**Hand-over: visit to the university robotics labs**

The labs want a six-axis robot arm that works on the same bench as students and notices a person before it touches them. Fenced robots take up floor that they don't have.

What they need:
- Payload 5 kg, with its centre 50 mm beyond the tool face. Working radius 850 mm.
- At least 150°/s at every joint. At least ±140° at the elbow, and ±300° at the base and the wrist.
- Repeatability ±0.2 mm.
- With people near, the tool moves at 250 mm/s at most. If a hand comes within 50 mm of the upper arm or forearm, the arm stops before contact.
- If the power fails, it holds its load.
- No more than 25 kg, so that it can be lifted onto the bench.
- Sealed to IP54 against dust and splashes.
- No cables along the outside, because students catch them.
- Their technicians have ordinary hand tools and want to change a joint themselves.

What it must fit:
- The controller's cabinet, which carries the arm on its top: four M8 threads on a 132 mm circle, and two 8 mm dowels 120 mm apart, midway between threads.
- The cabinet's supply of 48 V DC, 200 W on average, and its CAN bus, all in one 7 mm cable.
- Grippers to ISO 9409-1-50-4-M6, fed by an eight-pin M8 socket with 24 V, 0.6 A.

We expect to sell 50 a year. Works cost should stay under €15,000, or the labs will buy a fenced robot and a light curtain.

**Design reasoning**

**1. Full stretch sets the shoulder.**
The links are 425 and 392.25 mm. With the tool pointing outward, the payload's centre is 0.95 m from the shoulder: 5 × 9.81 × 0.95 = 47 N m. The arm's own weight adds an estimated 62, so the shoulder holds 109 N m. A bent wrist can put the load 30 mm further out, which makes it about 111. Wrist 1 carries the payload at up to 163 mm, 8 N m, and a little over 1 N m of its own links.

**2. Two joint sizes fill six places.**
- Six tailored joints would mean six castings and six sets of spares.
- One size throughout is simpler still, but a large joint weighs about 2.5 kg more than a small one. Three of them at 0.85 m add 63 N m to the shoulder, and the total passes the 150 N m peak of its reducer.
- So base, shoulder and elbow share a Ø116 module, and the wrists share a Ø75 one. Each housing is a T: the output leaves along the axis and the next link joins at the side. Both wrist offsets are 94.65 mm, so one small housing serves three times.
- The upper arm and forearm run side by side, 121.35 mm apart. Their Ø112 and Ø104 sleeves pass with 13 mm between them.

**3. Every joint is hollow.**
Cables outside are ruled out, and belts from motors in the base would limit the turning range. A frameless motor therefore surrounds a hollow shaft, with a 101:1 strain wave reducer in front. The reducer's crossed roller bearing also carries the link.

| | Large | Small |
|---|---|---|
| Needed, holding | 111 N m | about 9 N m |
| Reducer, lasting / peak | 108 / 150 N m | 11 / 28 N m |
| Motor × 101 × 0.7 | 1.8 → 127 N m | 0.3 → 21 N m |
| Bore for wires | 12.8 mm | 6.8 mm |

At 180°/s the motors turn at 30 × 101 = 3,030 rpm. A larger shoulder reducer would remove the 3 N m shortfall, but it would break the common module.

**4. The motor shaft must run on the reducer's axis.**
The wave generator is rigid on the shaft. An adapter plate holds the front bearing and a motor cover holds the rear one. Both push into housing bores that are finished in one set-up. The reducer has 0.06 mm of radial float and centres itself on the turning shaft while its screws are tightened.

**5. The brake stops a light star, not the rotor.**
When power goes, a sprung pin drops between the four teeth of a 1 mm steel star. If the pin stopped the motor shaft dead, the moving arm's full momentum would go through the gear, so the star is clamped between two friction discs and slips. In a large joint, 2 × 0.3 × 160 N × 16.3 mm = 1.57 N m, which holds 158 N m at the output. A joint can turn 90°/101 = 0.9° before a tooth meets the pin.

**6. The links are tubes.**
Cast links would need more patterns and would fix the reach. The upper tube is Ø86 × 2.5 in aluminium 6061-T6. The payload puts 36 N m on its middle, which bends it by 0.00024 rad and lowers the load by 0.2 mm. A Ø60 tube of the same wall would bend three times as far. The forearm tube is Ø75 × 2.5. Tube ends are bonded and screwed, because screws alone would rock in their clearance holes. A dowel in a slot at each end keeps the joint axes parallel while the bond sets.

**7. Joints come apart with a hex key.**
A bolted flange needs room outside the housing for its screws. Here a spigot enters a socket, and radial cone-point screws bear on the far side of their seats and draw the shoulders together. Twelve M5 clamp with an estimated 16 kN, so a large coupling opens at about 16,000 × 0.05 / 2 = 400 N m. On the output flanges a stretched rubber band covers the screws.

**8. The arm feels a hand through its shells.**
Sensing motor current alone reacts after contact, and a scanner on the bench is blind behind the arm. So ten half shells in PA12, 2.5 mm thick, carry 18 capacitive panels. Each panel has a copper grid, 1 mm of foam and a conductive guard driven at the grid's voltage, which hides the metal arm. Two boards read the panels and report every 10 ms.

At 250 mm/s the stretched arm turns at 0.28 rad/s. With an estimated 10 kg m² it holds 0.4 J. The shoulder's spare 39 N m stop that in 0.01 rad, or 9 mm at the tool, and one report interval adds 2.5 mm.

**9. One bundle runs from board to board.**
Supply, earth and bus pass through each wire tube and side port, and connect under each lid. They twist along their free length in the tubes. Power wires are 1.5 mm² to the elbow, then 0.5 mm² behind a 5 A fuse, then 0.22 mm² to the tool board.

**10. Fifty arms a year must pay for every tool.**
This means 150 housings of each size. Milling T shapes from solid wastes most of the block, and die casting tools cost too much, so housings are sand cast with stock where they are machined. The shells are printed, which saves ten moulds. Only the two lids are moulded: they have 5° of draft and their screw notches open to the edge.

**Making**
- Housings, elbow bend: aluminium A356, sand cast, machined, painted.
- Foot, flanges, adapter plates, motor covers, wire tubes: 6061-T6, turned, drilled, some milled, anodised.
- Motor shafts: 42CrMo4, turned, milled, ground.
- Link tubes: sawn, bored, slotted, drilled.
- Brake stars: stainless 301 strip, laser-cut. Friction discs: phenolic sheet, milled.
- Skin layers: laser-cut flat, then rolled where the shell curves.
- Bought: reducers, motors, bearings, seals, encoders, solenoids, wave springs, screws.

**Assembly and service**
1. Build the rotor: magnets, clutch spring, discs, star, retaining ring, rear bearing.
2. Bond the stator in the housing. Fit the adapter plate with its front bearing.
3. Guide the rotor in on a mandrel and close it with the motor cover.
4. Fit reducer, output flange, encoders, brake solenoid and drive board.
5. Bond the tubes. Couple the joints from foot to tool, each with its band hung round it first, threading the wires each time.
6. Stretch the bands over their screws, connect the wires, close the lids.
7. Line the half shells, seal their panels, grease and plug in their leads, and screw them round the arm.

To change a joint, cut the supply and prop the links beyond it, which drop once its coupling lets go. Then open any shells round it, roll back the bands, lift the lids, free the wires and loosen the coupling screws.

**Check against the brief**

The model below lacks one thing that must be in before release: a stronger large brake star.
- 5 kg at 850 mm: met in motion, with 111 N m against the reducer's 150 N m peak. As a lasting hold it is missed near full stretch, where the shoulder is up to 3% over its rating. The controller allows an unlimited hold with the tool face up to 850 mm from the shoulder, where 5 × 9.81 × 0.90 + 62 = 106 N m stays under 108. That leaves 2%, and the 62 is an estimate, so the arm's own moment must be measured first; until then the limit is 800 mm. If it exceeds 108 − 44 = 64 N m, the shoulder needs a stronger reducer or the arm must lose weight.
- Speed: met by calculation, 180°/s against 150. At 3,030 rpm and peak torque a motor asks 24.6 V of the 25.4 V its bridges give. Lifting the load at full stretch at 150°/s takes 111 × 2.62 / 0.7 = 415 W, and under 50 W in the winding, of the arm's 570 W. Joints that move together share that power, so the controller may slow them.
- Range: met at the joints themselves, ±165° at the elbow and ±360° elsewhere, where ±140° is asked at the elbow and ±300° at the base and the wrist. In place, the cabinet's top stops the upper arm a little below level, so the shoulder can't use its full range. Software sets these limits; there are no hard stops. It also keeps the wrist and the tool off the upper arm and the forearm. The cabinet's safety board checks all this independently.
- Repeatability: to be tested.
- Stop before contact: to be tested. It depends on the 250 mm/s limit: at full speed the stretched arm needs over a metre. The safety board holds the tool to that limit, and the elbow and wrist too, which can swing faster while the tool stays near the base's axis. It allows more only while a separate safeguard keeps people out of reach. The base joint and the last two wrist joints carry no skin. There, at the tool and in the 13 mm between the sleeves, the arm stops and backs off when motor current shows contact; the force on a hand is to be tested against ISO/TS 15066.
- Hold without power: met at rest by calculation at a friction of 0.3, 158 against 111 N m; each clutch is to be checked with a torque wrench. In a drop at full speed it is missed: that loads the large star close to its elastic limit, by estimate. The star must be strengthened to leave a clear margin, and then tested; its shape has to be worked out, as a heavier star strikes harder.
- Mass: met, about 20 kg of the 25 allowed.
- IP54: to be tested. Wear rings, rubber bands, lid gaskets and sealed tube grommets protect the joints. The skin lies outside that seal and has its own. Its boards are varnished with their sockets masked, and sockets and jacks are filled with silicone grease each time they are plugged. Neutral silicone, which doesn't corrode copper, closes the panel edges and the windows where leads are soldered.
- No outside cables: met along the arm; only the supply cable shows, where it enters the foot.
- Joint change with hand tools: to be tested. The couplings need a second tightening once their cones have bedded in.
- Cabinet: met as drawn, with four 8.5 mm holes on a 132 mm circle, two 8 mm dowel holes 120 mm apart, and 48 V and CAN in one 7 mm cable.
- Tool: met as drawn, with four M6 on a 50 mm circle, a Ø63 spigot, and an eight-pin M8 socket. Its 24 V × 0.6 A = 14 W take 0.3 A at 48 V, behind a 1 A fuse.
- 200 W mean: to be tested.
- €15,000: not costed, so this stays open; bought parts, castings, prints and labour must be priced before release. Two joint sizes, sand castings and printed shells serve it.

design.py (build123d, millimetres) builds the pieces and their assembly, and ends with product, the parts list, where each made piece names the folder of its shop programs. Its other words: bodies: what moves as one, the first standing still; joins: how the copies of a body hold; joints: a tree, each at 0 in the pose drawn; couples: gears, screws, belts and cables; cables: drawn only; order: each copy with the way it comes from, and how far; show: about six seconds of the product at work; stands: false if it is held, hung or bolted down; mounted: what a wall, door or bench holds; part_of: the larger machine; yearly: how many are made in a year; spec: the ratings, loads, sizes and flows of such a product; drives: what moves each axis; tools: tool points with their payload; tolerances: datums, sizes and fits that matter, by piece. Part 1 of 3:

FILE: design.py
"""Six-axis collaborative arm, 5 kg and 850 mm, in light-blue shells that carry a capacitive skin."""
import math
from dataclasses import dataclass
from functools import cache

from build123d import *


# ---------------------------------------------------------------- axes
SHOULDER_HEIGHT = 89.2
SHOULDER_OFFSET = 135.85
UPPER_ARM = 425
FOREARM = 392.25
ELBOW_OFFSET = 121.35
WRIST_OFFSET = 94.65
TOOL_FACE = 82.3
POSE = dict(shoulder=2, elbow=42.5, wrist_1=-3, wrist_2=-2, wrist_3=3)
ELBOW_LIMIT = 165
RATIO = 101

# ---------------------------------------------------------------- fits and threads
PLAY = 0.02  # on the radius of a register inside a joint
SPIGOT_PLAY = 0.04  # on the radius of a spigot between joints and links
GEAR_FLOAT = 0.04  # on the radius of the reducer's bore, beyond that play: the reducer centres itself on the motor shaft
BEARING_PRESS = 0.005  # on the radius of a k5 bearing seat
PRESS_STRAIN = 0.002  # interference of a hub that carries torque, as a share of its bore
REGISTER_PRESS = 0.01  # on the radius of the pilots that set the motor shaft's axis
BOND = 0.02  # on the radius of a bonded seat
LEAD = 0.5  # lead-in chamfer
EDGE_BREAK = 0.3  # chamfer on a cut edge that a hand meets
PITCH = {2: 0.4, 3: 0.5, 4: 0.7, 5: 0.8, 6: 1, 8: 1.25, 10: 1.5, 12: 1.5}
CLEAR = {2: 2.4, 3: 3.4, 4: 4.5}


@dataclass(frozen=True)
class Joint:
    """One size of joint module. Z is its axis and points to the lid, X points to the side port; the origin is where the two cross."""
    name: str
    # housing, lid and coupling
    r: float
    front: float
    rim: float
    top: float
    lid_wall: float
    lid_edge: float
    out: float
    port: float
    spigot_r: float
    spigot: float
    port_r: float
    skirt_r: float
    band_end: float
    screws: int
    m: int
    # the coupling's cone point screws: thread, and distance from the shoulder
    cone_m: int
    cone_at: float
    # strain wave reducer
    gear_r: float
    gear_face: float
    spline_r: float
    spline_t: float
    race_r: float
    race_t: float
    brim_t: float
    flex_r: float
    gear_back: float
    gear_circle: float
    out_circle: float
    out_screws: int
    gear_screw: int
    out_screw: int
    # its seals: O-rings by bore and cord, the lip seal by bore, outside and width
    seal: tuple
    flange_seal: tuple
    shaft_seal: tuple
    # motor
    seat: float
    stator_r: float
    stack: tuple
    coil: float
    rotor_r: float
    throat_r: float
    floor: float
    cover_pilot: float
    room_r: float
    channel: tuple
    # shaft
    bore_r: float
    nose_r: float
    nose_end: float
    hub_r: float
    core_r: float
    bearing: tuple
    front_bearing: float
    rear_bearing: float
    tube_bearing: tuple
    # brake, encoders and board
    flat: float
    circlip: tuple
    disc_t: float
    disc_r: float
    ring_r: float
    star_r: float
    tooth: tuple
    tooth_round: float
    clutch_spring: tuple
    pin_at: float
    pin_d: float
    solenoid: tuple
    bell_r: float
    encoder_r: float
    post_r: float
    post: float
    board_r: float

    @property
    def wire_r(self):
        return self.tube_bearing[0] / 2


LARGE = Joint(
    name="Large", r=58, front=-57.7, rim=38, top=64, lid_wall=2.5, lid_edge=7, out=71, port=SHOULDER_OFFSET - 71,
    spigot_r=50, spigot=10, port_r=43, skirt_r=56.5, band_end=-69.8, screws=12, m=4, cone_m=5, cone_at=5,
    gear_r=55, gear_face=-54, spline_r=42.5, spline_t=10, race_r=46.5, race_t=18.7, brim_t=3.3, flex_r=31.5, gear_back=-22,
    gear_circle=51, out_circle=38.5, out_screws=16, gear_screw=35, out_screw=25, seal=(87, 1.5), flange_seal=(66, 1.5), shaft_seal=(21, 29, 4),
    seat=-16, stator_r=42.5, stack=(-10, 8), coil=5, rotor_r=27, throat_r=41, floor=18, cover_pilot=3.5, room_r=54.5, channel=(24, -6, 30),
    bore_r=9, nose_r=11, nose_end=-38, hub_r=14, core_r=16, bearing=(25, 37, 7), front_bearing=-24.5, rear_bearing=24, tube_bearing=(15, 21, 4),
    flat=13, circlip=(26.6, 32, 1.4), disc_t=2, disc_r=20, ring_r=17.4, star_r=31, tooth=(5.6, 1.2), tooth_round=6, clutch_spring=(32.5, 39), pin_at=30.5, pin_d=5, solenoid=(16, 22, 10),
    bell_r=38, encoder_r=18, post_r=47, post=25, board_r=52)
SMALL = Joint(
    name="Small", r=37.5, front=-37.4, rim=25, top=55, lid_wall=2, lid_edge=5, out=49.5, port=WRIST_OFFSET - 49.5,
    spigot_r=32, spigot=8, port_r=25.5, skirt_r=36.5, band_end=-47.1, screws=8, m=3, cone_m=4, cone_at=4.5,
    gear_r=35, gear_face=-35.5, spline_r=25, spline_t=6.5, race_r=28, race_t=14.1, brim_t=2.4, flex_r=18, gear_back=-12,
    gear_circle=32, out_circle=22, out_screws=8, gear_screw=30, out_screw=20, seal=(52, 1.5), flange_seal=(37, 1), shaft_seal=(14, 20, 3),
    seat=-8, stator_r=25, stack=(-4, 6), coil=3, rotor_r=18, throat_r=24, floor=12, cover_pilot=2.5, room_r=34.5, channel=(16, -4, 18),
    bore_r=5.75, nose_r=7.5, nose_end=-24, hub_r=9.5, core_r=12, bearing=(17, 26, 5), front_bearing=-14, rear_bearing=18, tube_bearing=(9, 14, 4.5),
    flat=8.7, circlip=(18, 22.4, 1.1), disc_t=1.5, disc_r=15, ring_r=12, star_r=21, tooth=(3, 1.5), tooth_round=4, clutch_spring=(24.5, 29.5), pin_at=19.4, pin_d=3, solenoid=(12, 20, 6),
    bell_r=22.7, encoder_r=12.5, post_r=28.5, post=23, board_r=32.5)

NECK_STEP, NECK_BLEND = 1, 5
RIM_SLANT, LID_DRAFT, LID_LIP = 19, 5, 2
GASKET, GASKET_GAP, LID_WASHER = 3, 2, 0.5  # closed-cell foam, squeezed by a third
WEAR_RING, BAND, BAND_STRETCH = 1, 2.5, 0.02
FOAM_RING, FOAM_RING_GAP = 2, 1.3  # squeezed by a third, it presses the wear ring on the housing's face
COUPLING_SCREW, COUPLING_DRAW = 6, 0.4  # the screws' length, and how much nearer the shoulder their seats lie
CONE_SEAT, CONE_PILOT = 1, (2, 3.5)  # a seat is this much wider than its screw; the hole under it
DOWEL, DOWEL_LENGTH, DOWEL_DEPTH = 3, 8, 5
DOWEL_SEAT = DOWEL - 0.02  # a press fit for the dowels that nothing shuts in: those of the motor covers and the tubes
SOCKET_DOWEL = (DOWEL + 0.1, DOWEL_LENGTH - DOWEL_DEPTH)  # the dowel's hole in a socket; in the web of the upper tube's flange it ends flat, without a drill's point
CAST_STOCK, CORE_ROUND = 1.5, 2.5
SEAL_GROOVE = {1: (1.5, 0.8), 1.5: (2.2, 1.2)}  # width and depth for each cord
SEAL_LIP = 0.15  # how far the shaft widens the lip's radius
WIRE_TUBE_WALL, WIRE_TUBE_COLLAR, JOURNAL_PLAY = 1.1, (3, 2), 0.005
ADAPTER_SCREWS, ADAPTER_SCREW, ADAPTER_FLOOR, ADAPTER_WELL = (90, 270), 6, 1.7, 4.3
ADAPTER_PILOT, ADAPTER_PLAY = 3, 0.2
COVER_FLANGE, NOTCH_ROUND, COVER_DOWEL = 4, 3.5, 90
CHANNEL_ROUND, EDGING, EDGING_WIDTH = 4, 1, 4
POSTS = (60, 180, 300)
POST_FLATS, LID_POST = 5.5, 8
SOLENOID_ANGLE, HEAD_ANGLE = 120, 240
STAR_TEETH, STAR_T = 4, 1
CLUTCH_PLAY, CIRCLIP_LAND, SPRING_PILOT = 0.15, 1, 4
PIN_LIFT, PIN_STROKE, PIN_HEAD = 1, 3, 1.5
WAVE_SPRING, WAVE_SPRING_LAND = 1, 2.5  # fitted height, and width of its seat
ENCODER_RING, ENCODER_GAP, ENCODER_HUB, SET_SCREW, SET_SCREWS = 3.5, 0.4, 3.5, 3, (150, 240)
MOTOR_RING_STEP = 2.5  # the motor's ring is this much smaller in radius, so that the motor cover lifts off over it
HEAD, HEAD_HOLES = (10, 16, 4.2), 10
BOARD = 1.6
# Terminals and sockets on the drive boards: x, y and the way they face
SOCKETS = {
    LARGE: dict(motor=(34.5, 0, 0), port_power=(40, 19, -55), axis_power=(-17, 1.75, 0), axis_bus=(0, -18, 0), port_bus=(39, -19, 0), skin=(27, -25, 0),
                brake=(2, 38, 0), motor_encoder=(-35, -30, 120), output_encoder=(-8, -44, 0)),
    SMALL: dict(motor=(20, 0, 0), port_power=(23, 12.5, -55), axis_power=(-12, 1.27, 0), axis_bus=(0, -13, 0), port_bus=(23, -14, 90), skin=(13, -17, 0),
                brake=(3.5, 26, 0), motor_encoder=(-21.5, -14.5, 120), output_encoder=(-1, -26, 0))}
TERMINAL = {LARGE: (3.5, 4.5), SMALL: (2.54, 3.1)}  # pitch, and from the pins to the mouth
WIRE_HEIGHT, PLUG_HEIGHT = 3, 4.3  # where wires leave a terminal and an upright socket
POWER_WIRE, PHASE_WIRE = {LARGE: 2.6, SMALL: 1.8}, {LARGE: 2.6, SMALL: 1.4}
BUS_CABLE, EARTH_WIRE, SIGNAL_CABLE, SKIN_WIRE, COAX, COAX_CORE, ARM_CABLE = 1.8, 1.8, 1.4, 1, 0.8, 0.3, 7
# The earth lug: its ring's thickness and radius, where and how far its tongue is bent up, where its barrel starts and ends on that, and the barrel's radius
LUG, LUG_R, LUG_KNEE, LUG_RISE, LUG_SPAN, LUG_BARREL = 0.5, 3, 3.4, 45, (3.5, 7.5), 1.6
LUG_HEADING, TOOL_LUG_HEADING = 200, 60  # from the outward way at its post, and from the tool socket's way

# ---------------------------------------------------------------- foot, links and tool flange
FOOT_R, FOOT_RIM, FOOT_FLOOR = 74.5, 10, 3
FOOT_TOP = SHOULDER_HEIGHT - LARGE.out
FOOT_CIRCLE, FOOT_HOLE, FOOT_POCKET, FOOT_SEAT = 66, 8.5, 21, 9
FOOT_POCKET_AT, FOOT_POCKET_ROUND = 57.5, 8
FOOT_WASHER = (8.4, 16, 1.6)
FOOT_SCREW = FOOT_SEAT + FOOT_WASHER[2]  # the screws are drawn down to the cabinet's top, whose threads set their length
FOOT_DOWEL, FOOT_DOWEL_AT, FOOT_DOWEL_DEPTH = 8, 60, 8
GLAND_SEAT, GLAND_HEIGHT, GLAND_SLOT, GLAND_ROUND = 55, 9.2, 26, 4.2
TUBE_WALL, TUBE_END_WALL, TUBE_GRIP, TUBE_SCREWS, TUBE_SCREW, TUBE_WEB = 2.5, 2, 18, 8, 8, 4
TUBE_THREAD = 13  # from the tube's skin
TUBE_KEY = {LARGE: 0, SMALL: 180}  # the angle in a tube's flange of the dowel that clocks the tube
KEY_SLOT, KEY_REACH, KEY_SUNK = DOWEL + 0.06, TUBE_GRIP / 2 + 1, 0.2
TUBE_R = {LARGE: 43, SMALL: 37.5}
TUBE_FLANGE_R, TUBE_FLANGE_BEVEL = {LARGE: 54.5, SMALL: 37}, {LARGE: 3.3, SMALL: 0.3}
LEAD_HOLE, GROMMET_BORE = 9, 6.5  # the skin board's plug passes through
MEMBRANE, MEMBRANE_HOLE = 0.5, 2.2  # in the grommet's bore; its hole is drawn as the wires stretch it
ELBOW_END, ELBOW_SHOULDER = 62, 3
ELBOW_FACE = ELBOW_OFFSET - LARGE.out
ELBOW_ROWS = [(0, 62, 54, 41.5), (22.5, 58.5, 49, 41.5), (45, 54.5, 44.5, 38.5), (67.5, 50.5, 40.5, 34), (90, ELBOW_FACE - ELBOW_SHOULDER, 37.5, 28)]  # angle, centre, outer and inner radius
# ISO 9409-1-50-4-M6
TOOL_SPIGOT, TOOL_STEP, TOOL_RECESS, TOOL_DEPTH, TOOL_CIRCLE, TOOL_PIN, TOOL_THREAD = 31.5, 6.5, 15.75, 6, 25, 6, 8
TOOL_FLOOR, TOOL_SOCKET, TOOL_FLAT, TOOL_SPOT_FACE, SOCKET_PITCH = -69, -61, 36.5, 12, 1
TOOL_ROOM_R, TOOL_ROOM_TOP = 31, -52.5  # a relief behind the spigot
TOOL_BOARD_R, TOOL_BOARD_HOLES, TOOL_SPACER, TOOL_BOARD_THREAD, TOOL_PLUG = 22, 17, 4, 4.7, 17.5

# ---------------------------------------------------------------- shells and skin
WALL = 2.5
BARREL_R, BARREL_BACK, BARREL_FACE, BARREL_HOLE = 69, -67, 79, 60.5
COLLAR_R, SHOULDER_COLLAR, ELBOW_COLLAR, COLLAR_ROUND = 68, 84, 77, 8
NOTCH, NOTCH_SCREW = (60, 69), (64.3, 73.7)
UPPER_R, UPPER_SPAN, UPPER_POCKETS = 56, (SHOULDER_COLLAR - WALL, UPPER_ARM - ELBOW_COLLAR + WALL), (102, 217, 332)
FORE_R, FORE_POCKETS = 52, (90, 211, 332)
ROOT_R, ROOT_CORNER, ROOT_BEND, ROOT_FRONT, ROOT_TOP = 63, 68, 66, 52.5, 77
ROOT_LIP, ROOT_BEAD = 5, (2, 1)
ROOT_MIDDLE, ROOT_STEP = 36.5, 19  # angles round the bend: the seam's screws stand between the electrode's fingers
WRIST_R, WRIST_BACK, WRIST_FRONT, WRIST_HOLE = 53, -75, 53, 40.5
POCKET, SMALL_POCKET, POCKET_DEPTH, POCKET_FLOOR = 11, 7, 4.5, 4
SEAM_PILOT, SEAM_RECESS, SEAM_PILOT_LENGTH, PRINT_PLAY = 5.6, 6.1, 1.5, 0.3
PILOT_HOLE, SEAM_HOLE = 3.6, 4  # wider away from the two pilots, where printed halves stray more
# The shells seat on the arm by ribs and stops, and foam pads take up their play
RIB, STOP, SEAT_PLAY, CAST_PLAY = 2.5, 6, 0.2, 0.5
PEG, PEG_HOLE, PEG_POST = 6, 6.5, 10
PAD, PAD_THICK, PAD_GAP = 12, 4, 2.7
LEAD_LANE, LEAD_NOTCH = 12, 4  # the angle at which the electrodes' leads pass the ribs, and their notches' width
JACK, JACK_PLUG, JACK_AT = (8, 4, 4), (3, 16), 48
FOIL, INSULATOR, FLEECE, STRIP, GUARD_RIM = 0.2, 1, 0.5, 4.5, 5
WINDOW, FERRULE, FERRULE_AT = 4, (4, 2, 1.4), 5  # the window over each electrode, and the lead's ferrule beside it
SKIN_BOARD, SKIN_BOSS, SKIN_PLUG, SKIN_STOPS = (62, 24), 5, 27.6, (44, 31.4)
SKIN_SOCKETS = [(-27.5, -8.1), (-27.5, -2.7), (-27.5, 2.7), (-27.5, 8.1), (27.5, 8.1), (27.5, -8.1)]  # one for each electrode's lead

UP = (Align.CENTER, Align.CENTER, Align.MIN)
DOWN = (Align.CENTER, Align.CENTER, Align.MAX)


# ================================================================ helpers
def polar(r, angle, z=0.0):
    return r * math.cos(math.radians(angle)), r * math.sin(math.radians(angle)), z


def outline(*corners):
    """Corners (r, z) of a turned section; a third number chamfers that corner."""
    points = []
    for k, corner in enumerate(corners):
        here = Vector(*corner[:2])
        if len(corner) == 2:
            points.append(corner)
            continue
        for other in (corners[k - 1], corners[(k + 1) % len(corners)]):
            cut = here + (Vector(*other[:2]) - here).normalized() * corner[2]
            points.append((cut.X, cut.Y))
    return points


def section(points, rounds=(), plane=Plane.XZ):
    """The sketch of a turned section; rounds: (corner, radius)."""
    with BuildSketch(plane) as sketch:
        with BuildLine():
            Polyline(*points, close=True)
        make_face()
        for corner, radius in rounds:
            fillet(sketch.vertices().sort_by_distance(corner)[0], radius)
    return sketch.sketch


def ring(r0, r1, z0, z1):
    return section([(r0, z0), (r1, z0), (r1, z1), (r0, z1)])


def pressed(r):
    """The radius of a ground seat for a hub of bore r."""
    return r + round(r * PRESS_STRAIN * 200) / 200


def drill(d, depth):
    Cylinder(d / 2, depth, align=DOWN, mode=Mode.SUBTRACT)


def tap(m, depth):
    """A blind thread, drilled three pitches deeper."""
    drill(m, depth)
    drill(m - PITCH[m], depth + 3 * PITCH[m])


def circle_of(r, z, count, flip=False):
    """Places on a bolt circle, half a step off X; flip: they face down."""
    return [Pos(*polar(r, (k + 0.5) * 360 / count, z)) * Rot(180 * flip, 0, 0) for k in range(count)]


def round_about(r, z, count):
    """Places on a cylinder, half a step off X, facing outward."""
    return [Rot(0, 0, (k + 0.5) * 360 / count) * Pos(r, 0, z) * Rot(0, 90, 0) for k in range(count)]


ALONG_X = Rot(0, 90, 0)


# ================================================================ the coupling: spigot, dowel and radial screws
# In a coupling's frame the shoulder is z = 0 and the spigot points up. Cone point screws in the socket bear on the far flank of their seats in the spigot,
# and wedge the shoulders together; a hole that is 0.3 out of place only lets its screw go in further or less far.
# M5 at 2.5 N m pushes with 1.8 kN and draws with 1.3 kN. Twelve clamp the shoulders with 16 kN: these stay shut to 410 N m of bending, and shoulders and cones
# grip to 350 N m of torque. Eight M4 at 1.2 N m give 6 kN, 105 N m and 85 N m. They are tightened crosswise, and once more when the cones have bedded in.
def port_of(j):
    return Pos(j.port, 0, 0) * ALONG_X


def socket_of(j):
    return Pos(0, 0, -j.out)


def dowel_r(j):
    return (j.spigot_r + j.port_r) / 2


def spigot_corners(j, z=0.0):
    return [(j.spigot_r - SPIGOT_PLAY, z), (j.spigot_r - SPIGOT_PLAY, z + j.spigot, LEAD), (j.port_r, z + j.spigot)]


def cone_seats(j, frame):
    return [frame * p for p in round_about(j.spigot_r - SPIGOT_PLAY, j.cone_at - COUPLING_DRAW, j.screws)]


def spigot_holes(j, frame):
    r = (j.cone_m + CONE_SEAT) / 2
    with Locations(*cone_seats(j, frame)):
        drill(*CONE_PILOT)
        with Locations((0, 0, LEAD)):
            Cone(LEAD, r + LEAD, r, align=DOWN, mode=Mode.SUBTRACT)
    with Locations(frame * Pos(dowel_r(j), 0, j.spigot)):
        drill(DOWEL, DOWEL_DEPTH)


def socket_threads(j, frame, r):
    return [frame * p for p in round_about(r, j.cone_at, j.screws)]


def socket_dowel(j, frame):
    return frame * Pos(dowel_r(j), 0, j.spigot + LEAD) * Rot(180, 0, 0)


def socket_holes(j, frame, r):
    with Locations(*socket_threads(j, frame, r)):
        drill(j.cone_m, r - j.spigot_r + 1)
    with Locations(socket_dowel(j, frame)):
        drill(*SOCKET_DOWEL)


# ================================================================ joint module
def rim_plane(j, above=0.0):
    return Plane(origin=(0, 0, j.rim), x_dir=(math.cos(math.radians(RIM_SLANT)), 0, math.sin(math.radians(RIM_SLANT))),
                 z_dir=(-math.sin(math.radians(RIM_SLANT)), 0, math.cos(math.radians(RIM_SLANT)))).offset(above)


@cache
def tee(j):
    """The housing's outer form: barrel and neck, blended, before its ends are cut."""
    with BuildPart() as part:
        Cylinder(j.r, 4 * j.r)
        with Locations(ALONG_X):
            Cylinder(j.r - NECK_STEP, 2 * j.r, align=UP)
        fillet([e for e in part.edges() if e.geom_type not in (GeomType.LINE, GeomType.CIRCLE)], NECK_BLEND)
    return part.part


def channel_section(j, x, inset=0.0):
    width, low, high = j.channel
    with BuildSketch(Plane.YZ.offset(x)) as sketch:
        with Locations((0, (low + high) / 2)):
            RectangleRounded(width - 2 * inset, high - low - 2 * inset, CHANNEL_ROUND - inset)
    return sketch.sketch


@cache
def port_hollow(j):
    """The cored room in the neck and the cable channel from there to the lid."""
    with BuildPart() as part:
        with Locations(ALONG_X):
            Cylinder(j.port_r - CAST_STOCK, j.port + j.spigot + 5, align=UP)
        Cylinder(j.r + 1, 4 * j.r, mode=Mode.SUBTRACT)
        fillet([e for e in part.edges() if e.geom_type not in (GeomType.LINE, GeomType.CIRCLE)], CORE_ROUND)
        extrude(channel_section(j, 0), amount=j.r + 4)
    return part.part


def gear_bore(j):
    return j.gear_r + GEAR_FLOAT


def housing_bore(j):
    return outline((0, j.front - 1), (gear_bore(j) + LEAD + 1, j.front - 1), (gear_bore(j), j.front + LEAD), (gear_bore(j), j.seat), (j.stator_r + BOND, j.seat, LEAD),
                   (j.stator_r + BOND, j.stack[1]), (j.throat_r, j.stack[1]), (j.throat_r, j.floor, LEAD), (j.room_r, j.floor), (j.room_r, j.top), (0, j.top))


def gear_thread(j):
    """Depth of the reducer screws' threads in the housing."""
    return j.gear_screw - j.race_t - j.brim_t - (j.seat - j.gear_back) + 1.5


POST_THREAD, ADAPTER_THREAD = 7.5, 5.5


def adapter_screws(j, z):
    return [Pos(*polar(j.gear_circle, a, z)) * Rot(180, 0, 0) for a in ADAPTER_SCREWS]


def cover_dowel(j, z):
    """It clocks the motor cover, which carries the brake's pin and the encoders' heads. Housing and cover are reamed together; the cover's hole is then opened to the dowel's size."""
    return Pos(*polar(j.post_r, COVER_DOWEL, z))


def housing(j):
    with BuildPart() as part:
        add(tee(j))
        split(bisect_by=rim_plane(j), keep=Keep.BOTTOM)
        split(bisect_by=Plane.XY.offset(j.front), keep=Keep.TOP)
        split(bisect_by=Plane.YZ.offset(j.port), keep=Keep.BOTTOM)
        frame = Plane(port_of(j) * Rot(90, 0, 0))
        revolve(section(outline((j.port_r, 0), *spigot_corners(j)), plane=frame), Axis.X)
        revolve(section(housing_bore(j)), Axis.Z, mode=Mode.SUBTRACT)
        add(port_hollow(j), mode=Mode.SUBTRACT)
        spigot_holes(j, port_of(j))
        with Locations(*circle_of(j.gear_circle, j.seat, j.screws, flip=True)):
            tap(j.m, gear_thread(j))
        with Locations(*adapter_screws(j, j.seat)):
            tap(2, ADAPTER_THREAD)
        with Locations(*[polar(j.post_r, a, j.floor) for a in POSTS]):
            tap(3, POST_THREAD)
        with Locations(cover_dowel(j, j.floor)):
            drill(DOWEL_SEAT, DOWEL_LENGTH - COVER_FLANGE)
    return part.part


def board_level(j):
    return j.floor + COVER_FLANGE + j.post


def at_posts(j, z):
    return [Rot(0, 0, a) * Pos(j.post_r, 0, z) for a in POSTS]


def lid_seat(j):
    return board_level(j) + BOARD + LUG + LID_POST


LID_FLOOR, LID_WELL, LID_OVERHANG, BOSS_WALL, BOSS_DRAFT, LID_ROUND, NOTCH_RUN = 2, 7, 0.7, 1.5, 2, 0.5, 10


@cache
def lid_notch(wall):
    """The notch for a screw's head, open to the lid's edge; with a wall, the boss under it."""
    r = LID_WELL / 2 + BOSS_WALL * bool(wall)
    with BuildPart() as part:
        with BuildSketch():
            SlotCenterPoint((NOTCH_RUN, 0), (0, 0), 2 * r)
        extrude(amount=NOTCH_RUN, taper=-BOSS_DRAFT)
        fillet(part.faces().sort_by(Axis.Z)[0].edges(), LID_ROUND)
    return part.part


@cache
def lid_form(j, wall):
    """The lid's outer form, or with a wall the room under it, running on below the rim."""
    low = j.rim - j.r * math.tan(math.radians(RIM_SLANT))
    radius = lambda z: j.r - wall - (z - low) * math.tan(math.radians(LID_DRAFT))
    corner = (radius(j.top - wall), j.top - wall)
    with BuildPart() as part:
        revolve(section([(0, low - 5), (radius(low - 5), low - 5), corner, (0, j.top - wall)], [(corner, j.lid_edge - wall)]), Axis.Z)
        with Locations(*at_posts(j, lid_seat(j) + (0 if wall else LID_FLOOR))):
            add(lid_notch(wall), mode=Mode.SUBTRACT)
    return part.part


@cache
def lid_outside(j):
    with BuildPart() as part:
        Cylinder(j.r + LID_OVERHANG, 2 * j.top, align=UP)
        split(bisect_by=rim_plane(j, GASKET_GAP + LID_LIP), keep=Keep.BOTTOM)
        add(lid_form(j, 0))
        split(bisect_by=rim_plane(j, GASKET_GAP), keep=Keep.TOP)
    return part.part


def lid(j):
    with BuildPart() as part:
        add(lid_outside(j))
        add(lid_form(j, j.lid_wall), mode=Mode.SUBTRACT)
        with Locations(*[polar(j.post_r, a, lid_seat(j) + LID_FLOOR) for a in POSTS]):
            drill(CLEAR[3], LID_FLOOR)
    return part.part


def gasket(j):
    stretch = 1 / math.cos(math.radians(RIM_SLANT))
    with BuildPart() as part:
        with BuildSketch():
            Ellipse(j.r * stretch, j.r)
            Ellipse(j.room_r * stretch, j.room_r, mode=Mode.SUBTRACT)
        extrude(amount=GASKET)
    return part.part


def skirt_top(j):
    return j.front - WEAR_RING - FOAM_RING_GAP


def foam_ring_level(j):
    """It is drawn free, in the middle of its gap."""
    return skirt_top(j) - (FOAM_RING - FOAM_RING_GAP) / 2


def socket_floor(j):
    return -j.out + j.spigot + LEAD


def flange_neck(j):
    return j.skirt_r - 2.5


def seal_r(seal):
    return sum(seal) / 2


def seal_groove(seal, z, way):
    """An O-ring's groove in the face at z; way: the side on which the metal lies."""
    width, depth = SEAL_GROOVE[seal[1]]
    return ring(seal_r(seal) - width / 2, seal_r(seal) + width / 2, z, z + way * depth)


def seal_place(seal, z, way):
    return Pos(0, 0, z + way * SEAL_GROOVE[seal[1]][1] / 2)


def output_flange_outline(j):
    lip, rim_r, bore = j.gear_face + 1.5, j.r + 0.5, j.shaft_seal[1] / 2
    return outline((bore, socket_floor(j), 0.3), (j.spigot_r, socket_floor(j)), (j.spigot_r, -j.out, LEAD), (rim_r, -j.out, EDGE_BREAK), (rim_r, j.band_end, EDGE_BREAK),
                   (j.skirt_r, j.band_end), (j.skirt_r, skirt_top(j)), (flange_neck(j), skirt_top(j)), (flange_neck(j), lip, LEAD),
                   (j.spline_r + PLAY, lip, LEAD), (j.spline_r + PLAY, j.gear_face), (bore, j.gear_face, 0.3))


def output_flange(j):
    with BuildPart() as part:
        revolve(section(output_flange_outline(j)), Axis.Z)
        revolve(seal_groove(j.flange_seal, j.gear_face, -1), Axis.Z, mode=Mode.SUBTRACT)
        socket_holes(j, socket_of(j), j.skirt_r)
        with Locations(*circle_of(j.out_circle, j.gear_face, j.out_screws)):
            drill(CLEAR[j.m], j.gear_face - socket_floor(j))
    return part.part


def gap_ring(j, thickness):
    """The wear ring, or the foam ring under it, in the gap between output flange and housing."""
    with BuildPart() as part:
        revolve(ring(flange_neck(j) + 0.1, j.skirt_r - 0.1, 0, thickness), Axis.Z)
    return part.part


def band_bore(j):
    return round(j.skirt_r * (1 - BAND_STRETCH), 1)


def band(j):
    """Drawn free: it is stretched over the flange's skirt."""
    with BuildPart() as part:
        revolve(ring(band_bore(j), band_bore(j) + BAND, j.band_end, j.front - 0.2), Axis.Z)
    return part.part


def cover_top(j):
    return j.rear_bearing + j.bearing[2] + WAVE_SPRING + 1


def encoder_level(j, k):
    """Underside of the motor's (0) or the output's (1) magnet ring."""
    return cover_top(j) + 0.4 + k * HEAD[2]


def seal_floor(j):
    return j.gear_face - j.shaft_seal[2]


def shaft_end(j):
    return encoder_level(j, 0) + ENCODER_RING


def tube_bearing_level(j):
    return shaft_end(j) - j.tube_bearing[2]


def wire_tube_outline(j):
    """Its collar squares it on the output flange; its far end, with the output's magnet ring, runs in a ball bearing."""
    (width, height), seat, bore = WIRE_TUBE_COLLAR, j.shaft_seal[1] / 2, j.wire_r - WIRE_TUBE_WALL
    low, step, end = socket_floor(j) - height, tube_bearing_level(j) - 1, encoder_level(j, 1) + ENCODER_RING + ENCODER_HUB
    return outline((bore, low, 0.5), (seat + width, low, 0.3), (seat + width, socket_floor(j)), (seat - BOND, socket_floor(j)), (seat - BOND, seal_floor(j), 0.3),
                   (j.wire_r + 0.4, seal_floor(j)), (j.wire_r + 0.4, step - 0.4), (j.wire_r - JOURNAL_PLAY, step), (j.wire_r - JOURNAL_PLAY, end, 0.3), (bore, end, 0.5))


def motor_ring_bore(j):
    return j.bearing[0] / 2 - 0.5


def core_end(j):
    return j.stack[1] + SPRING_PILOT


def shaft_outline(j):
    seat, width, track = j.bearing[0] / 2 + BEARING_PRESS, j.bearing[2], j.shaft_seal[0] / 2
    nose, generator, rotor, end = seal_floor(j) + 0.4, j.gear_face + 0.7, j.stack[0] - 0.5, shaft_end(j)
    free, ring_seat, bore_seat = j.bearing[0] / 2 - 0.2, motor_ring_bore(j) - BOND, j.tube_bearing[1] / 2 - BEARING_PRESS
    return outline((j.bore_r, nose), (track, nose, LEAD), (track, generator - LEAD), (pressed(j.nose_r), generator), (pressed(j.nose_r), j.nose_end), (free, j.nose_end),
                   (free, j.front_bearing - LEAD), (seat, j.front_bearing), (seat, j.front_bearing + width), (j.hub_r, j.front_bearing + width), (j.hub_r, rotor - 2.5),
                   (j.core_r + 1.5, rotor - 2.5), (j.core_r + 1.5, rotor), (j.core_r - BOND, rotor), (j.core_r - BOND, core_end(j), LEAD), (j.hub_r, core_end(j)),
                   (j.hub_r, j.rear_bearing, 0.3), (seat, j.rear_bearing), (seat, j.rear_bearing + width), (seat - 0.2, j.rear_bearing + width + LEAD),
                   (seat - 0.2, encoder_level(j, 0)), (ring_seat, encoder_level(j, 0)), (ring_seat, end, 0.3), (bore_seat, end, 0.3),
                   (bore_seat, tube_bearing_level(j)), (j.bore_r, tube_bearing_level(j)))


def circlip_groove(j):
    """Its radius, and from and to what level. The land behind it is short, and the spring shears it with 3 MPa only."""
    top = j.rear_bearing - CIRCLIP_LAND
    return j.circlip[0] / 2, top - j.circlip[2] - 0.1, top


def motor_shaft(j):
    r, low, high = circlip_groove(j)
    with BuildPart() as part:
        revolve(section(shaft_outline(j)), Axis.Z)
        revolve(ring(r, j.hub_r + 1, low, high), Axis.Z, mode=Mode.SUBTRACT)
        with BuildSketch(Plane.XY.offset(core_end(j))):  # two flats drive the friction discs
            with PolarLocations(j.flat, 2):
                Rectangle(j.hub_r, 2 * j.hub_r, align=(Align.MIN, Align.CENTER))
        extrude(amount=j.rear_bearing - core_end(j), mode=Mode.SUBTRACT)
    return part.part


def turned(points):
    with BuildPart() as part:
        revolve(section(points), Axis.Z)
    return part.part


# The wave generator is rigid on the shaft, so the shaft's axis is held close. Adapter plate and motor cover are pushed into two bores of the housing that are bored in one set-up,
# and each has its pilot and its bearing's seat turned in one chucking. With all sizes and positions at their limits the front bearing is 0.013 off the axis and the rear one 0.038;
# that is 0.042 at the generator, and the reducer floats 0.06 at least in its bore to follow it. The likely share, root of the squares, is 0.018, and the tilt 0.4 mrad (small joints 0.6).
def adapter_pilot(j):
    return j.stator_r + BOND + REGISTER_PRESS


def adapter_seat(j):
    return j.bearing[1] / 2 - (REGISTER_PRESS if j is LARGE else BEARING_PRESS)


def adapter_outline(j):
    seat, lip, boss, low = adapter_seat(j), j.bearing[1] / 2 - 1.5, j.flex_r - 2 if j is SMALL else j.bearing[1] / 2 + 4, j.front_bearing - 2
    rim, pilot, top = j.gear_r - ADAPTER_PLAY, adapter_pilot(j), j.seat + ADAPTER_PILOT
    return outline((lip, low), (boss, low, LEAD), (boss, j.gear_back), (rim, j.gear_back), (rim, j.seat, LEAD), (pilot, j.seat), (pilot, top, 0.3),
                   (j.throat_r, top), (j.throat_r, j.seat), (seat, j.seat, LEAD), (seat, j.front_bearing), (lip, j.front_bearing))


def adapter(j):
    with BuildPart() as part:
        revolve(section(adapter_outline(j)), Axis.Z)
        revolve(seal_groove(j.seal, j.gear_back, 1), Axis.Z, mode=Mode.SUBTRACT)
        with Locations(*circle_of(j.gear_circle, j.seat, j.screws)):
            drill(CLEAR[j.m], j.seat - j.gear_back)
        with Locations(*adapter_screws(j, j.gear_back)):
            drill(CLEAR[2], j.seat - j.gear_back)
            drill(ADAPTER_WELL, j.seat - j.gear_back - ADAPTER_FLOOR)
    return part.part


def bell_roof(j):
    return j.rear_bearing


def cover_seat(j):
    """The rear bearing slides in it."""
    return j.bearing[1] / 2 + JOURNAL_PLAY


def cover_outline(j):
    seat, top, pilot, bell = cover_seat(j), cover_top(j), j.floor - j.cover_pilot, j.bell_r + 2.3
    return outline((j.bell_r, pilot), (j.throat_r + REGISTER_PRESS, pilot, 0.3), (j.throat_r + REGISTER_PRESS, j.floor), (j.room_r - 1, j.floor), (j.room_r - 1, j.floor + COVER_FLANGE, 0.3),
                   (bell, j.floor + COVER_FLANGE), (bell, top, 0.3), (seat - WAVE_SPRING_LAND, top), (seat - WAVE_SPRING_LAND, top - 1), (seat, top - 1),
                   (seat, bell_roof(j), 0.3), (j.bell_r, bell_roof(j)))


def head_place(j):
    return Rot(0, 0, HEAD_ANGLE) * Pos(j.encoder_r + ENCODER_GAP + HEAD[0] / 2, 0, cover_top(j))


def head_holes(j):
    return [head_place(j) * Pos(0.5, side * HEAD_HOLES / 2, 0) for side in (-1, 1)]


def notch_floor(j):
    return j.throat_r + 1.5


def motor_cover(j):
    with BuildPart() as part:
        revolve(section(cover_outline(j)), Axis.Z)
        with BuildSketch(Plane.XY.offset(j.floor)):
            with Locations((notch_floor(j), 0)):
                RectangleRounded(30, j.channel[0], NOTCH_ROUND, align=(Align.MIN, Align.CENTER))
        extrude(amount=COVER_FLANGE, mode=Mode.SUBTRACT)
        with Locations(*[polar(j.post_r, a, j.floor + COVER_FLANGE) for a in POSTS]):
            drill(CLEAR[3], COVER_FLANGE)
        with Locations(cover_dowel(j, j.floor + COVER_FLANGE)):
            drill(DOWEL, COVER_FLANGE)
        with Locations(solenoid_place(j)):
            drill(j.solenoid[2], cover_top(j) - bell_roof(j))
        with Locations(*head_holes(j)):
            drill(2, cover_top(j) - bell_roof(j))
    return part.part


# The brake's slip clutch: a wave spring on the rotor clamps the star between two dry friction discs, against a circlip. Nothing is set by hand.
# With friction 0.3, 160 N at the faces' mean radius of 16.3 give 1.57 N m. That holds 158 N m at the joint with no help from the gear's losses (114 are asked), and slips at 226
# with them (the reducer bears 284 once); both hold for a friction of 0.22 to 0.37. Small joints: 45 N at radius 11 give 0.3 N m, which holds 30 N m and slips at 43 (54).
# Each rotor is tried with a torque wrench, to 15% either way. Wear of 0.2 on each disc takes 5% off the large spring and 8% off the small one.
def clutch_levels(j):
    """Undersides of the spring, the lower disc, the star, the upper disc and the circlip."""
    clip = circlip_groove(j)[2] - j.circlip[2]
    star = clip - j.disc_t - STAR_T
    return j.stack[1] + 0.5, star - j.disc_t, star, clip - j.disc_t, clip


def friction_disc(j):
    with BuildSketch() as bore:
        Circle(j.hub_r + CLUTCH_PLAY)
        Rectangle(2 * (j.flat + CLUTCH_PLAY), 2 * j.disc_r, mode=Mode.INTERSECT)
    with BuildPart() as part:
        Cylinder(j.disc_r, j.disc_t, align=UP)
        extrude(bore.sketch, amount=j.disc_t, mode=Mode.SUBTRACT)
    return part.part


def brake_star(j):
    """A narrow ring with long, tapered teeth: it is light, and springs when the pin stops it."""
    root, tip = j.tooth
    base = root + (root - tip) * j.ring_r / (j.star_r - j.ring_r)
    with BuildPart() as part:
        with BuildSketch() as sketch:
            Circle(j.ring_r)
            with PolarLocations(0, STAR_TEETH, start_angle=180 / STAR_TEETH):
                Polygon((0, -base / 2), (j.star_r, -tip / 2), (j.star_r, tip / 2), (0, base / 2), align=None)
            fillet([v for v in sketch.vertices() if abs(math.hypot(v.X, v.Y) - j.ring_r) < 0.01 and abs(v.Y) > 0.01], j.tooth_round)
            fillet([v for v in sketch.vertices() if math.hypot(v.X, v.Y) > j.star_r], tip / 4)
            Circle(j.hub_r + CLUTCH_PLAY, mode=Mode.SUBTRACT)
        extrude(amount=STAR_T)
    return part.part


def board_hole(j):
    return 2 * j.wire_r + 2


@cache
def drive_board_face(j):
    with BuildSketch() as sketch:
        Circle(j.board_r)
        with Locations((notch_floor(j), 0)):
            RectangleRounded(30, j.channel[0] - 2, 2, align=(Align.MIN, Align.CENTER), mode=Mode.SUBTRACT)
        with PolarLocations(j.board_r, 1, start_angle=HEAD_ANGLE):
            RectangleRounded(9, 9, 1.5, mode=Mode.SUBTRACT)
        Circle(board_hole(j) / 2, mode=Mode.SUBTRACT)
        with PolarLocations(j.pin_at, 1, start_angle=SOLENOID_ANGLE):
            Circle(j.solenoid[0] / 2 + 0.5, mode=Mode.SUBTRACT)
    return sketch.sketch


def drive_board(j):
    with BuildPart() as part:
        extrude(drive_board_face(j), amount=BOARD)
        with Locations(*[polar(j.post_r, a, BOARD) for a in POSTS]):
            drill(3.2, BOARD)
    return part.part


# ---------------------------------------------------------------- bought parts of a joint
def race_face(j):
    return j.gear_back - j.brim_t - j.race_t


def flexspline(j):
    brim, mouth = j.gear_back - j.brim_t, j.gear_face + 0.7
    with BuildPart() as part:
        revolve(section([(j.flex_r - 0.5, mouth), (j.flex_r, mouth), (j.flex_r, j.gear_back - 1), (j.race_r - 3, j.gear_back - 1), (j.race_r - 3, brim),
                         (j.gear_r - PLAY, brim), (j.gear_r - PLAY, j.gear_back), (j.race_r - 5, j.gear_back), (j.race_r - 5, j.gear_back - 0.4), (j.flex_r - 0.5, j.gear_back - 0.4)]), Axis.Z)
        with Locations(*circle_of(j.gear_circle, j.gear_back, j.screws)):
            drill(CLEAR[j.m], j.brim_t)
    return part.part


def circular_spline(j):
    with BuildPart() as part:
        revolve(ring(j.flex_r + 0.1, j.spline_r, j.gear_face, j.gear_face + j.spline_t), Axis.Z)
        with Locations(*circle_of(j.out_circle, j.gear_face + j.spline_t, j.out_screws)):
            drill(CLEAR[j.m], j.spline_t)
    return part.part


def puller_holes(j):
    return circle_of(j.nose_r + 5, j.gear_face + 0.7, 2, flip=True)


def wave_generator(j):
    """Two M3 threads take a puller."""
    low, high = j.gear_face + 0.7, j.gear_face + j.spline_t
    with BuildPart() as part:
        revolve(section([(j.nose_r, low), (j.flex_r - 0.55, low), (j.flex_r - 0.55, high), (j.nose_r + 3, high), (j.nose_r + 3, j.nose_end), (j.nose_r, j.nose_end)]), Axis.Z)
        with Locations(*puller_holes(j)):
            drill(3, high - low)
    return part.part


def raceway(j, side):
    """The vee between the two rings of the crossed roller bearing."""
    middle, r = race_face(j) + j.race_t / 2, j.race_r + side * 0.025
    return [(r, middle - 2), (r + 1.2, middle), (r, middle + 2)]


def outer_race(j):
    low, high, r = race_face(j), race_face(j) + j.race_t, j.race_r + 0.025
    with BuildPart() as part:
        revolve(section([(r, high), (j.gear_r - PLAY, high), (j.gear_r - PLAY, low), (r, low), *raceway(j, 1)]), Axis.Z)
        with Locations(*circle_of(j.gear_circle, high, j.screws)):
            drill(CLEAR[j.m], j.race_t)
    return part.part


def race_thread(j):
    return j.out_screw - j.spline_t - (j.gear_face - socket_floor(j)) + 2


def inner_race(j):
    low, high, r = j.gear_face + j.spline_t, race_face(j) + j.race_t - 0.5, j.race_r - 0.025
    with BuildPart() as part:
        revolve(section([(r, high), (j.flex_r + 0.7, high), (j.flex_r + 0.7, low), (r, low), *raceway(j, -1)]), Axis.Z)
        with Locations(*circle_of(j.out_circle, low, j.out_screws, flip=True)):
            drill(j.m, race_thread(j))
    return part.part


def stator(j):
    low, high = j.stack
    inner, outer = j.rotor_r + 1.2, j.throat_r - 0.6
    with BuildPart() as part:
        revolve(ring(j.rotor_r + 0.4, j.stator_r, low, high), Axis.Z)
        with BuildSketch(Plane.XY.offset(low - j.coil)):
            Circle(outer)
            Circle(inner, mode=Mode.SUBTRACT)
            with PolarLocations(0, 6, start_angle=15, angular_range=180):
                Rectangle(2 * j.stator_r, 1.5, mode=Mode.SUBTRACT)
        extrude(amount=high - low + 2 * j.coil)
    return part.part


def rotor(j):
    return turned([(j.core_r, j.stack[0] - 0.5), (j.rotor_r, j.stack[0] - 0.5), (j.rotor_r, j.stack[1] + 0.5), (j.core_r, j.stack[1] + 0.5)])


def bearing_ring(bearing, outer):
    bore, outside, width = bearing
    r, land = bore / 2 + 0.16 * (outside - bore) + 0.03 * outer, outside / 2 - 0.125 * (outside - bore)
    track = [(r, width / 2 - 1), (r - 0.5, width / 2), (r, width / 2 + 1)]
    if outer:
        return turned([*track, (r, width - 0.3), (land, width - 0.3), (land, width), (outside / 2, width), (outside / 2, 0), (land, 0), (land, 0.3), (r, 0.3)])
    return turned([*track, (r, width), (bore / 2, width), (bore / 2, 0), (r, 0)])


def washer(bore, outside, height):
    return turned([(bore / 2, 0), (outside / 2, 0), (outside / 2, height), (bore / 2, height)])


def wave_spring(j):
    r = j.bearing[1] / 2
    return washer(2 * (r - WAVE_SPRING_LAND), 2 * r - 0.5, WAVE_SPRING)


def clutch_spring_height(j):
    low, high = clutch_levels(j)[:2]
    return round(high - low, 1)


def clutch_spring(j):
    return washer(*j.clutch_spring, clutch_spring_height(j))


def circlip(j):
    """A spiral ring for a DIN 471 groove: it has no lugs to put the rotor out of balance."""
    return washer(*j.circlip)


def shaft_seal(j):
    """Its lip points to the reducer's grease."""
    bore, outside, width = j.shaft_seal
    r, rim = bore / 2, outside / 2
    return turned([(r + 0.5, 0), (rim, 0), (rim, width), (rim - 1, width), (rim - 1, 1), (r + 1.3, 1), (r + 0.7, width - 0.5), (r + 0.2, width - 0.5), (r - SEAL_LIP, width - 1)])


# The solenoid's nose guides the hardened pin to 1 mm above the star, which alone has to stop at once.
# The star's ring is as strong as its teeth: in a drop at full speed they bend together, and spring back.
def solenoid_nose(j):
    return round(cover_top(j) - clutch_levels(j)[3] - PIN_LIFT, 1)


def solenoid_place(j):
    return Pos(*polar(j.pin_at, SOLENOID_ANGLE, cover_top(j)))


def solenoid(j):
    d, length, m = j.solenoid
    guide, chamber = j.pin_d / 2 + 0.03, d / 4 + 0.1
    return turned([(guide, -solenoid_nose(j)), (m / 2, -solenoid_nose(j)), (m / 2, 0), (d / 2, 0), (d / 2, length - 2), (guide, length - 2),
                   (guide, length - 6), (chamber, length - 6), (chamber, 3), (guide, 3)])


def brake_pin(j):
    """The solenoid's armature, drawn energised: it stands clear of the star. Without power it is lifted by its head, which stays proud of the solenoid."""
    (d, length, _), r, tip = j.solenoid, j.pin_d / 2, -solenoid_nose(j)
    head = length - 2 + PIN_STROKE + PIN_HEAD
    return turned(outline((0, tip), (r, tip, 0.3), (r, 3 + PIN_STROKE), (d / 4, 3 + PIN_STROKE), (d / 4, length - 6), (r, length - 6),
                          (r, head), (d / 4, head), (d / 4, head + PIN_HEAD, 0.3), (0, head + PIN_HEAD)))


def motor_encoder_ring(j):
    """Bonded with a medium retaining compound, which a puller breaks; a press fit would pinch the wire tube's bearing under it."""
    return washer(2 * motor_ring_bore(j), 2 * (j.encoder_r - MOTOR_RING_STEP), ENCODER_RING)


def set_screws(r):
    """Places in the hub of the output's magnet ring, facing outward."""
    return [Rot(0, 0, a) * Pos(r, 0, ENCODER_RING + ENCODER_HUB / 2) * ALONG_X for a in SET_SCREWS]

def output_encoder_ring(j):
    hub, top = j.wire_r + ENCODER_HUB, ENCODER_RING + ENCODER_HUB
    with BuildPart() as part:
        revolve(section([(j.wire_r, 0), (j.encoder_r, 0), (j.encoder_r, ENCODER_RING), (hub, ENCODER_RING), (hub, top), (j.wire_r, top)]), Axis.Z)
        with Locations(*set_screws(hub)):
            drill(2, ENCODER_HUB + 1)
    return part.part


def encoder_head(nose):
    with BuildPart() as part:
        with Locations((-nose / 2, 0)):
            Box(HEAD[0] + nose, *HEAD[1:], align=UP)
        chamfer(part.edges().filter_by(Axis.Z).group_by(Axis.X)[-1], 2)
        with Locations(*[(0.5, side * HEAD_HOLES / 2, HEAD[2]) for side in (-1, 1)]):
            drill(2.2, HEAD[2])
    return part.part


POST_SOCKET = 6.5


def standoff(length, stud):
    with BuildPart() as part:
        with BuildSketch():
            RegularPolygon(POST_FLATS / 2, 6, major_radius=False, rotation=30)
        extrude(amount=length)
        Cylinder(1.5, stud, align=DOWN)
        with Locations((0, 0, length)):
            drill(3, POST_SOCKET)
    return part.part


LUG_TONGUE = Pos(LUG_KNEE, 0, 0) * Rot(0, -LUG_RISE, 0)


def make_earth_lug():
    with BuildPart() as part:
        with BuildSketch():
            Circle(LUG_R)
            Rectangle(LUG_KNEE, LUG_R, align=(Align.MIN, Align.CENTER))
            Circle(1.6, mode=Mode.SUBTRACT)
        extrude(amount=LUG)
        with Locations(LUG_TONGUE):
            Box(LUG_SPAN[0] + 1, LUG_R, LUG, align=(Align.MIN, Align.CENTER, Align.MIN))
        with Locations(LUG_TONGUE * Pos(LUG_SPAN[0], 0, LUG_BARREL - 0.1) * ALONG_X):
            Cylinder(LUG_BARREL, LUG_SPAN[1] - LUG_SPAN[0], align=UP)
            Cylinder(LUG_BARREL - LUG, LUG_SPAN[1] - LUG_SPAN[0], align=UP, mode=Mode.SUBTRACT)
    return part.part


def lug_place(j):
    """Under the first lid standoff; washers under the other two keep them level."""
    return at_posts(j, board_level(j) + BOARD)[0] * Rot(0, 0, LUG_HEADING)


def o_ring(seal):
    with BuildPart() as part:
        Torus(seal_r(seal), seal[1] / 2)
    return part.part


# ================================================================ standard parts
def screw(m, length, head):
    """head: its outline (r, z) from the shank outward and up."""
    key = {2: 1.5, 3: 2, 4: 2.5, 8: 6}[m]
    with BuildPart() as part:
        revolve(section([(0, -length), (m / 2, -length), *head, (0, head[-1][1])]), Axis.Z)
        with BuildSketch(Plane.XY.offset(head[-1][1])):
            RegularPolygon(key / 2, 6, major_radius=False)
        extrude(amount=-0.35 * m, mode=Mode.SUBTRACT)
    return part.part


def cap_screw(m, length):
    r = {2: 1.9, 3: 2.75, 4: 3.5, 8: 6.5}[m]
    return screw(m, length, [(m / 2, 0), (r, 0), (r, m)])


def button_screw(m, length):
    r = 0.95 * m
    return screw(m, length, [(m / 2, 0), (r, 0), (0.9 * r, 0.22 * m), (0.45 * r, 0.55 * m)])


def cone_tip(j):
    return j.cone_m / 8


def cone_shank(j):
    return COUPLING_SCREW - j.cone_m / 2 + cone_tip(j)


def cone_screw(j):
    """ISO 4027, with a point of 90 degrees."""
    with BuildPart() as part:
        revolve(section(outline((0, -COUPLING_SCREW), (cone_tip(j), -COUPLING_SCREW), (j.cone_m / 2, -cone_shank(j)), (j.cone_m / 2, 0, 0.3), (0, 0))), Axis.Z)
        with BuildSketch():
            RegularPolygon(j.cone_m / 4, 6, major_radius=False)
        extrude(amount=-0.45 * j.cone_m, mode=Mode.SUBTRACT)
    return part.part


def make_set_screw():
    with BuildPart() as part:
        revolve(section(outline((0, -SET_SCREW), (1, -SET_SCREW, 0.25), (1, 0), (0, 0))), Axis.Z)
        with BuildSketch():
            RegularPolygon(0.45, 6, major_radius=False)
        extrude(amount=-1.2, mode=Mode.SUBTRACT)
    return part.part


def make_dowel():
    return turned(outline((0, 0), (DOWEL / 2, 0, 0.3), (DOWEL / 2, DOWEL_LENGTH, 0.3), (0, DOWEL_LENGTH)))


def make_insert():
    return turned([(1.5, -4), (2, -4), (2, 0), (1.5, 0)])


def make_gland():
    with BuildPart() as part:
        revolve(section([(3.5, -8), (6, -8), (6, 5.5), (8.4, 5.5), (8.4, 16), (6, 22), (3.5, 22)]), Axis.Z)
        with BuildSketch():
            RegularPolygon(7.5, 6, major_radius=False, rotation=30)
            Circle(5, mode=Mode.SUBTRACT)
        extrude(amount=3.5)
    return part.part


def make_tool_socket():
    """M8 x 1, eight pins, IEC 61076-2-104."""
    with BuildPart() as part:
        revolve(section([(0, -8), (4, -8), (4, 9), (2.8, 9), (2.8, 4), (0, 4)]), Axis.Z)
        with BuildSketch():
            RegularPolygon(4.5, 6, major_radius=False)
        extrude(amount=3)
    return part.part


def grommet(bore, hole, wall, lip):
    """The wall lies below z = 0."""
    inner, neck, rim = bore / 2, hole / 2, hole / 2 + lip
    return turned(outline((inner, lip), (rim, lip, lip / 2), (rim, 0), (neck, 0), (neck, -wall), (rim, -wall), (rim, -wall - lip, lip / 2), (inner, -wall - lip)))


def make_grommet():
    """It shuts a link's tube: its pierced membrane stretches over the skin board's plug, and closes round the wires."""
    with BuildPart() as part:
        add(grommet(GROMMET_BORE, LEAD_HOLE, TUBE_WALL, 1.5))
        revolve(ring(MEMBRANE_HOLE / 2, GROMMET_BORE / 2, -TUBE_WALL, MEMBRANE - TUBE_WALL), Axis.Z)
    return part.part


def edging(j):
    """It lines the channel's window, where the wires turn into the port."""
    with BuildPart() as part:
        extrude(channel_section(j, j.r - 2.5), amount=EDGING_WIDTH)
        extrude(channel_section(j, j.r - 2.5, EDGING), amount=EDGING_WIDTH, mode=Mode.SUBTRACT)
    return part.part


def board_grommet(j):
    return grommet(board_hole(j) - 2.5, board_hole(j), BOARD, 1)


# ================================================================ foot, links and tool flange
def foot_outline():
    j = LARGE
    return outline((0, 0), (FOOT_R, 0, LEAD), (FOOT_R, FOOT_RIM), (j.r + 0.5, FOOT_TOP), *spigot_corners(j, FOOT_TOP), (j.port_r, FOOT_FLOOR - LEAD), (0, FOOT_FLOOR - LEAD))


FOOT_BOLTS = (45, 135, 225, 315)
FOOT_SEATS = [Pos(*polar(FOOT_CIRCLE, a, FOOT_SEAT)) for a in FOOT_BOLTS]
FOOT_DOWELS = [Pos(0, side * FOOT_DOWEL_AT, 0) * Rot(180, 0, 0) for side in (-1, 1)]
GLAND_PLACE = Pos(GLAND_SEAT, 0, GLAND_HEIGHT) * ALONG_X


def make_foot():
    with BuildPart() as part:
        revolve(section(foot_outline()), Axis.Z)
        spigot_holes(LARGE, Pos(0, 0, FOOT_TOP))
        with BuildSketch(Plane.XY.offset(FOOT_SEAT)):
            with PolarLocations(FOOT_POCKET_AT, len(FOOT_BOLTS), start_angle=FOOT_BOLTS[0]):
                RectangleRounded(30, FOOT_POCKET, FOOT_POCKET_ROUND, align=(Align.MIN, Align.CENTER))
        extrude(amount=FOOT_TOP, mode=Mode.SUBTRACT)
        with Locations(*FOOT_SEATS):
            drill(FOOT_HOLE, FOOT_SEAT)
        with Locations(*FOOT_DOWELS):
            drill(FOOT_DOWEL, FOOT_DOWEL_DEPTH)
        with BuildSketch():
            with Locations((GLAND_SEAT, 0)):
                RectangleRounded(40, GLAND_SLOT, GLAND_ROUND, align=(Align.MIN, Align.CENTER))
        extrude(amount=FOOT_TOP, mode=Mode.SUBTRACT)
        with Locations(GLAND_PLACE):
            drill(12, GLAND_SEAT - LARGE.port_r + 2)
    return part.part


def tube_seat(j):
    """From the port's shoulder to the end of the tube."""
    return j.spigot + LEAD + TUBE_WEB


def tube_bore(j):
    return TUBE_R[j] - TUBE_END_WALL


def tube_flange_outline(j):
    grip, seat, r = tube_bore(j) - SPIGOT_PLAY, tube_seat(j), TUBE_FLANGE_R[j]
    mouth = TUBE_R[j] - TUBE_SCREW
    web = [(mouth, seat + 2), (j.port_r, seat + 2)] if j.port_r < mouth else []  # it takes the dowel's hole
    return outline((min(mouth, j.port_r), j.spigot + LEAD), (j.spigot_r, j.spigot + LEAD), (j.spigot_r, 0, LEAD), (r, 0, 0.3), (r, seat, TUBE_FLANGE_BEVEL[j]),
                   (grip, seat), (grip, seat + TUBE_GRIP, 1), (mouth, seat + TUBE_GRIP, LEAD), *web)


def tube_screws(j, z):
    return round_about(TUBE_R[j], z, TUBE_SCREWS)


def tube_key(j, z, angle=0):
    """A dowel in the spigot and a slot in the tube's end clock the two, so that the joints' axes are parallel while the bond sets."""
    return Rot(0, 0, angle) * Pos(TUBE_R[j], 0, z) * ALONG_X


def flange_key(j):
    return tube_key(j, tube_seat(j) + TUBE_GRIP / 2, TUBE_KEY[j])


def tube_flange(j):
    with BuildPart() as part:
        revolve(section(tube_flange_outline(j)), Axis.Z)
        socket_holes(j, Pos(), TUBE_FLANGE_R[j])
        with Locations(*tube_screws(j, tube_seat(j) + TUBE_GRIP / 2)):
            drill(4, TUBE_THREAD)
        with Locations(flange_key(j)):
            drill(DOWEL_SEAT, TUBE_THREAD)
    return part.part


UPPER_TUBE = UPPER_ARM - 2 * (LARGE.port + tube_seat(LARGE))
FORE_TUBE = FOREARM - ELBOW_END - SMALL.port - tube_seat(SMALL)
TUBE_LENGTH = {LARGE: UPPER_TUBE, SMALL: FORE_TUBE}


def lead_place(j):
    """The hole for the skin board's cable."""
    along = UPPER_SLEEVE.lead_at - LARGE.port - tube_seat(LARGE) if j is LARGE else FORE_SLEEVE.lead_at - ELBOW_END
    return Rot(0, 0, 90) * Pos(TUBE_R[j], 0, along) * ALONG_X


def peg_holes(j):
    """For the sleeve's pegs. The flange's spigot shuts them from inside."""
    return [Rot(0, 0, a) * Pos(TUBE_R[j], 0, TUBE_LENGTH[j] - TUBE_GRIP / 2) * ALONG_X for a in (90, 270)]


def tube_outline(j):
    length, raw, seat, depth = TUBE_LENGTH[j], TUBE_R[j] - TUBE_WALL, tube_bore(j), TUBE_GRIP + 1
    return outline((seat, 0, LEAD), (TUBE_R[j], 0), (TUBE_R[j], length), (seat, length, LEAD), (seat, length - depth), (raw, length - depth - LEAD), (raw, depth + LEAD), (seat, depth))


def tube(j):
    length = TUBE_LENGTH[j]
    with BuildPart() as part:
        revolve(section(tube_outline(j)), Axis.Z)
        with Locations(*tube_screws(j, TUBE_GRIP / 2), *tube_screws(j, length - TUBE_GRIP / 2)):
            drill(CLEAR[4], TUBE_WALL + 1)
        with Locations(lead_place(j)):
            drill(LEAD_HOLE, TUBE_WALL + 1)
        with Locations(*peg_holes(j)):
            drill(PEG_HOLE, TUBE_WALL + 1)
        with BuildSketch(Plane.YZ):
            with Locations((0, 0), (0, length)):
                SlotCenterToCenter(KEY_REACH * 2, KEY_SLOT, rotation=90)
        extrude(amount=TUBE_R[j], mode=Mode.SUBTRACT)
    return part.part


# The forearm's frame: X along the forearm, Z along the elbow axis toward the upper arm.
ELBOW_SPIGOT = Pos(0, 0, ELBOW_FACE)
ELBOW_TUBE = Pos(ELBOW_END, 0, 0) * ALONG_X
ELBOW_GRIP = tube_bore(SMALL) - SPIGOT_PLAY
ELBOW_KEY = ELBOW_TUBE * tube_key(SMALL, TUBE_GRIP / 2)


@cache
def elbow_bend(inside):
    with BuildPart() as part:
        for angle, centre, *radii in ELBOW_ROWS:
            with BuildSketch(Plane(Pos(ELBOW_END, 0, ELBOW_FACE - ELBOW_SHOULDER) * Rot(0, -angle, 0) * Pos(-centre, 0, 0))):
                Circle(radii[inside])
        loft()
    return part.part
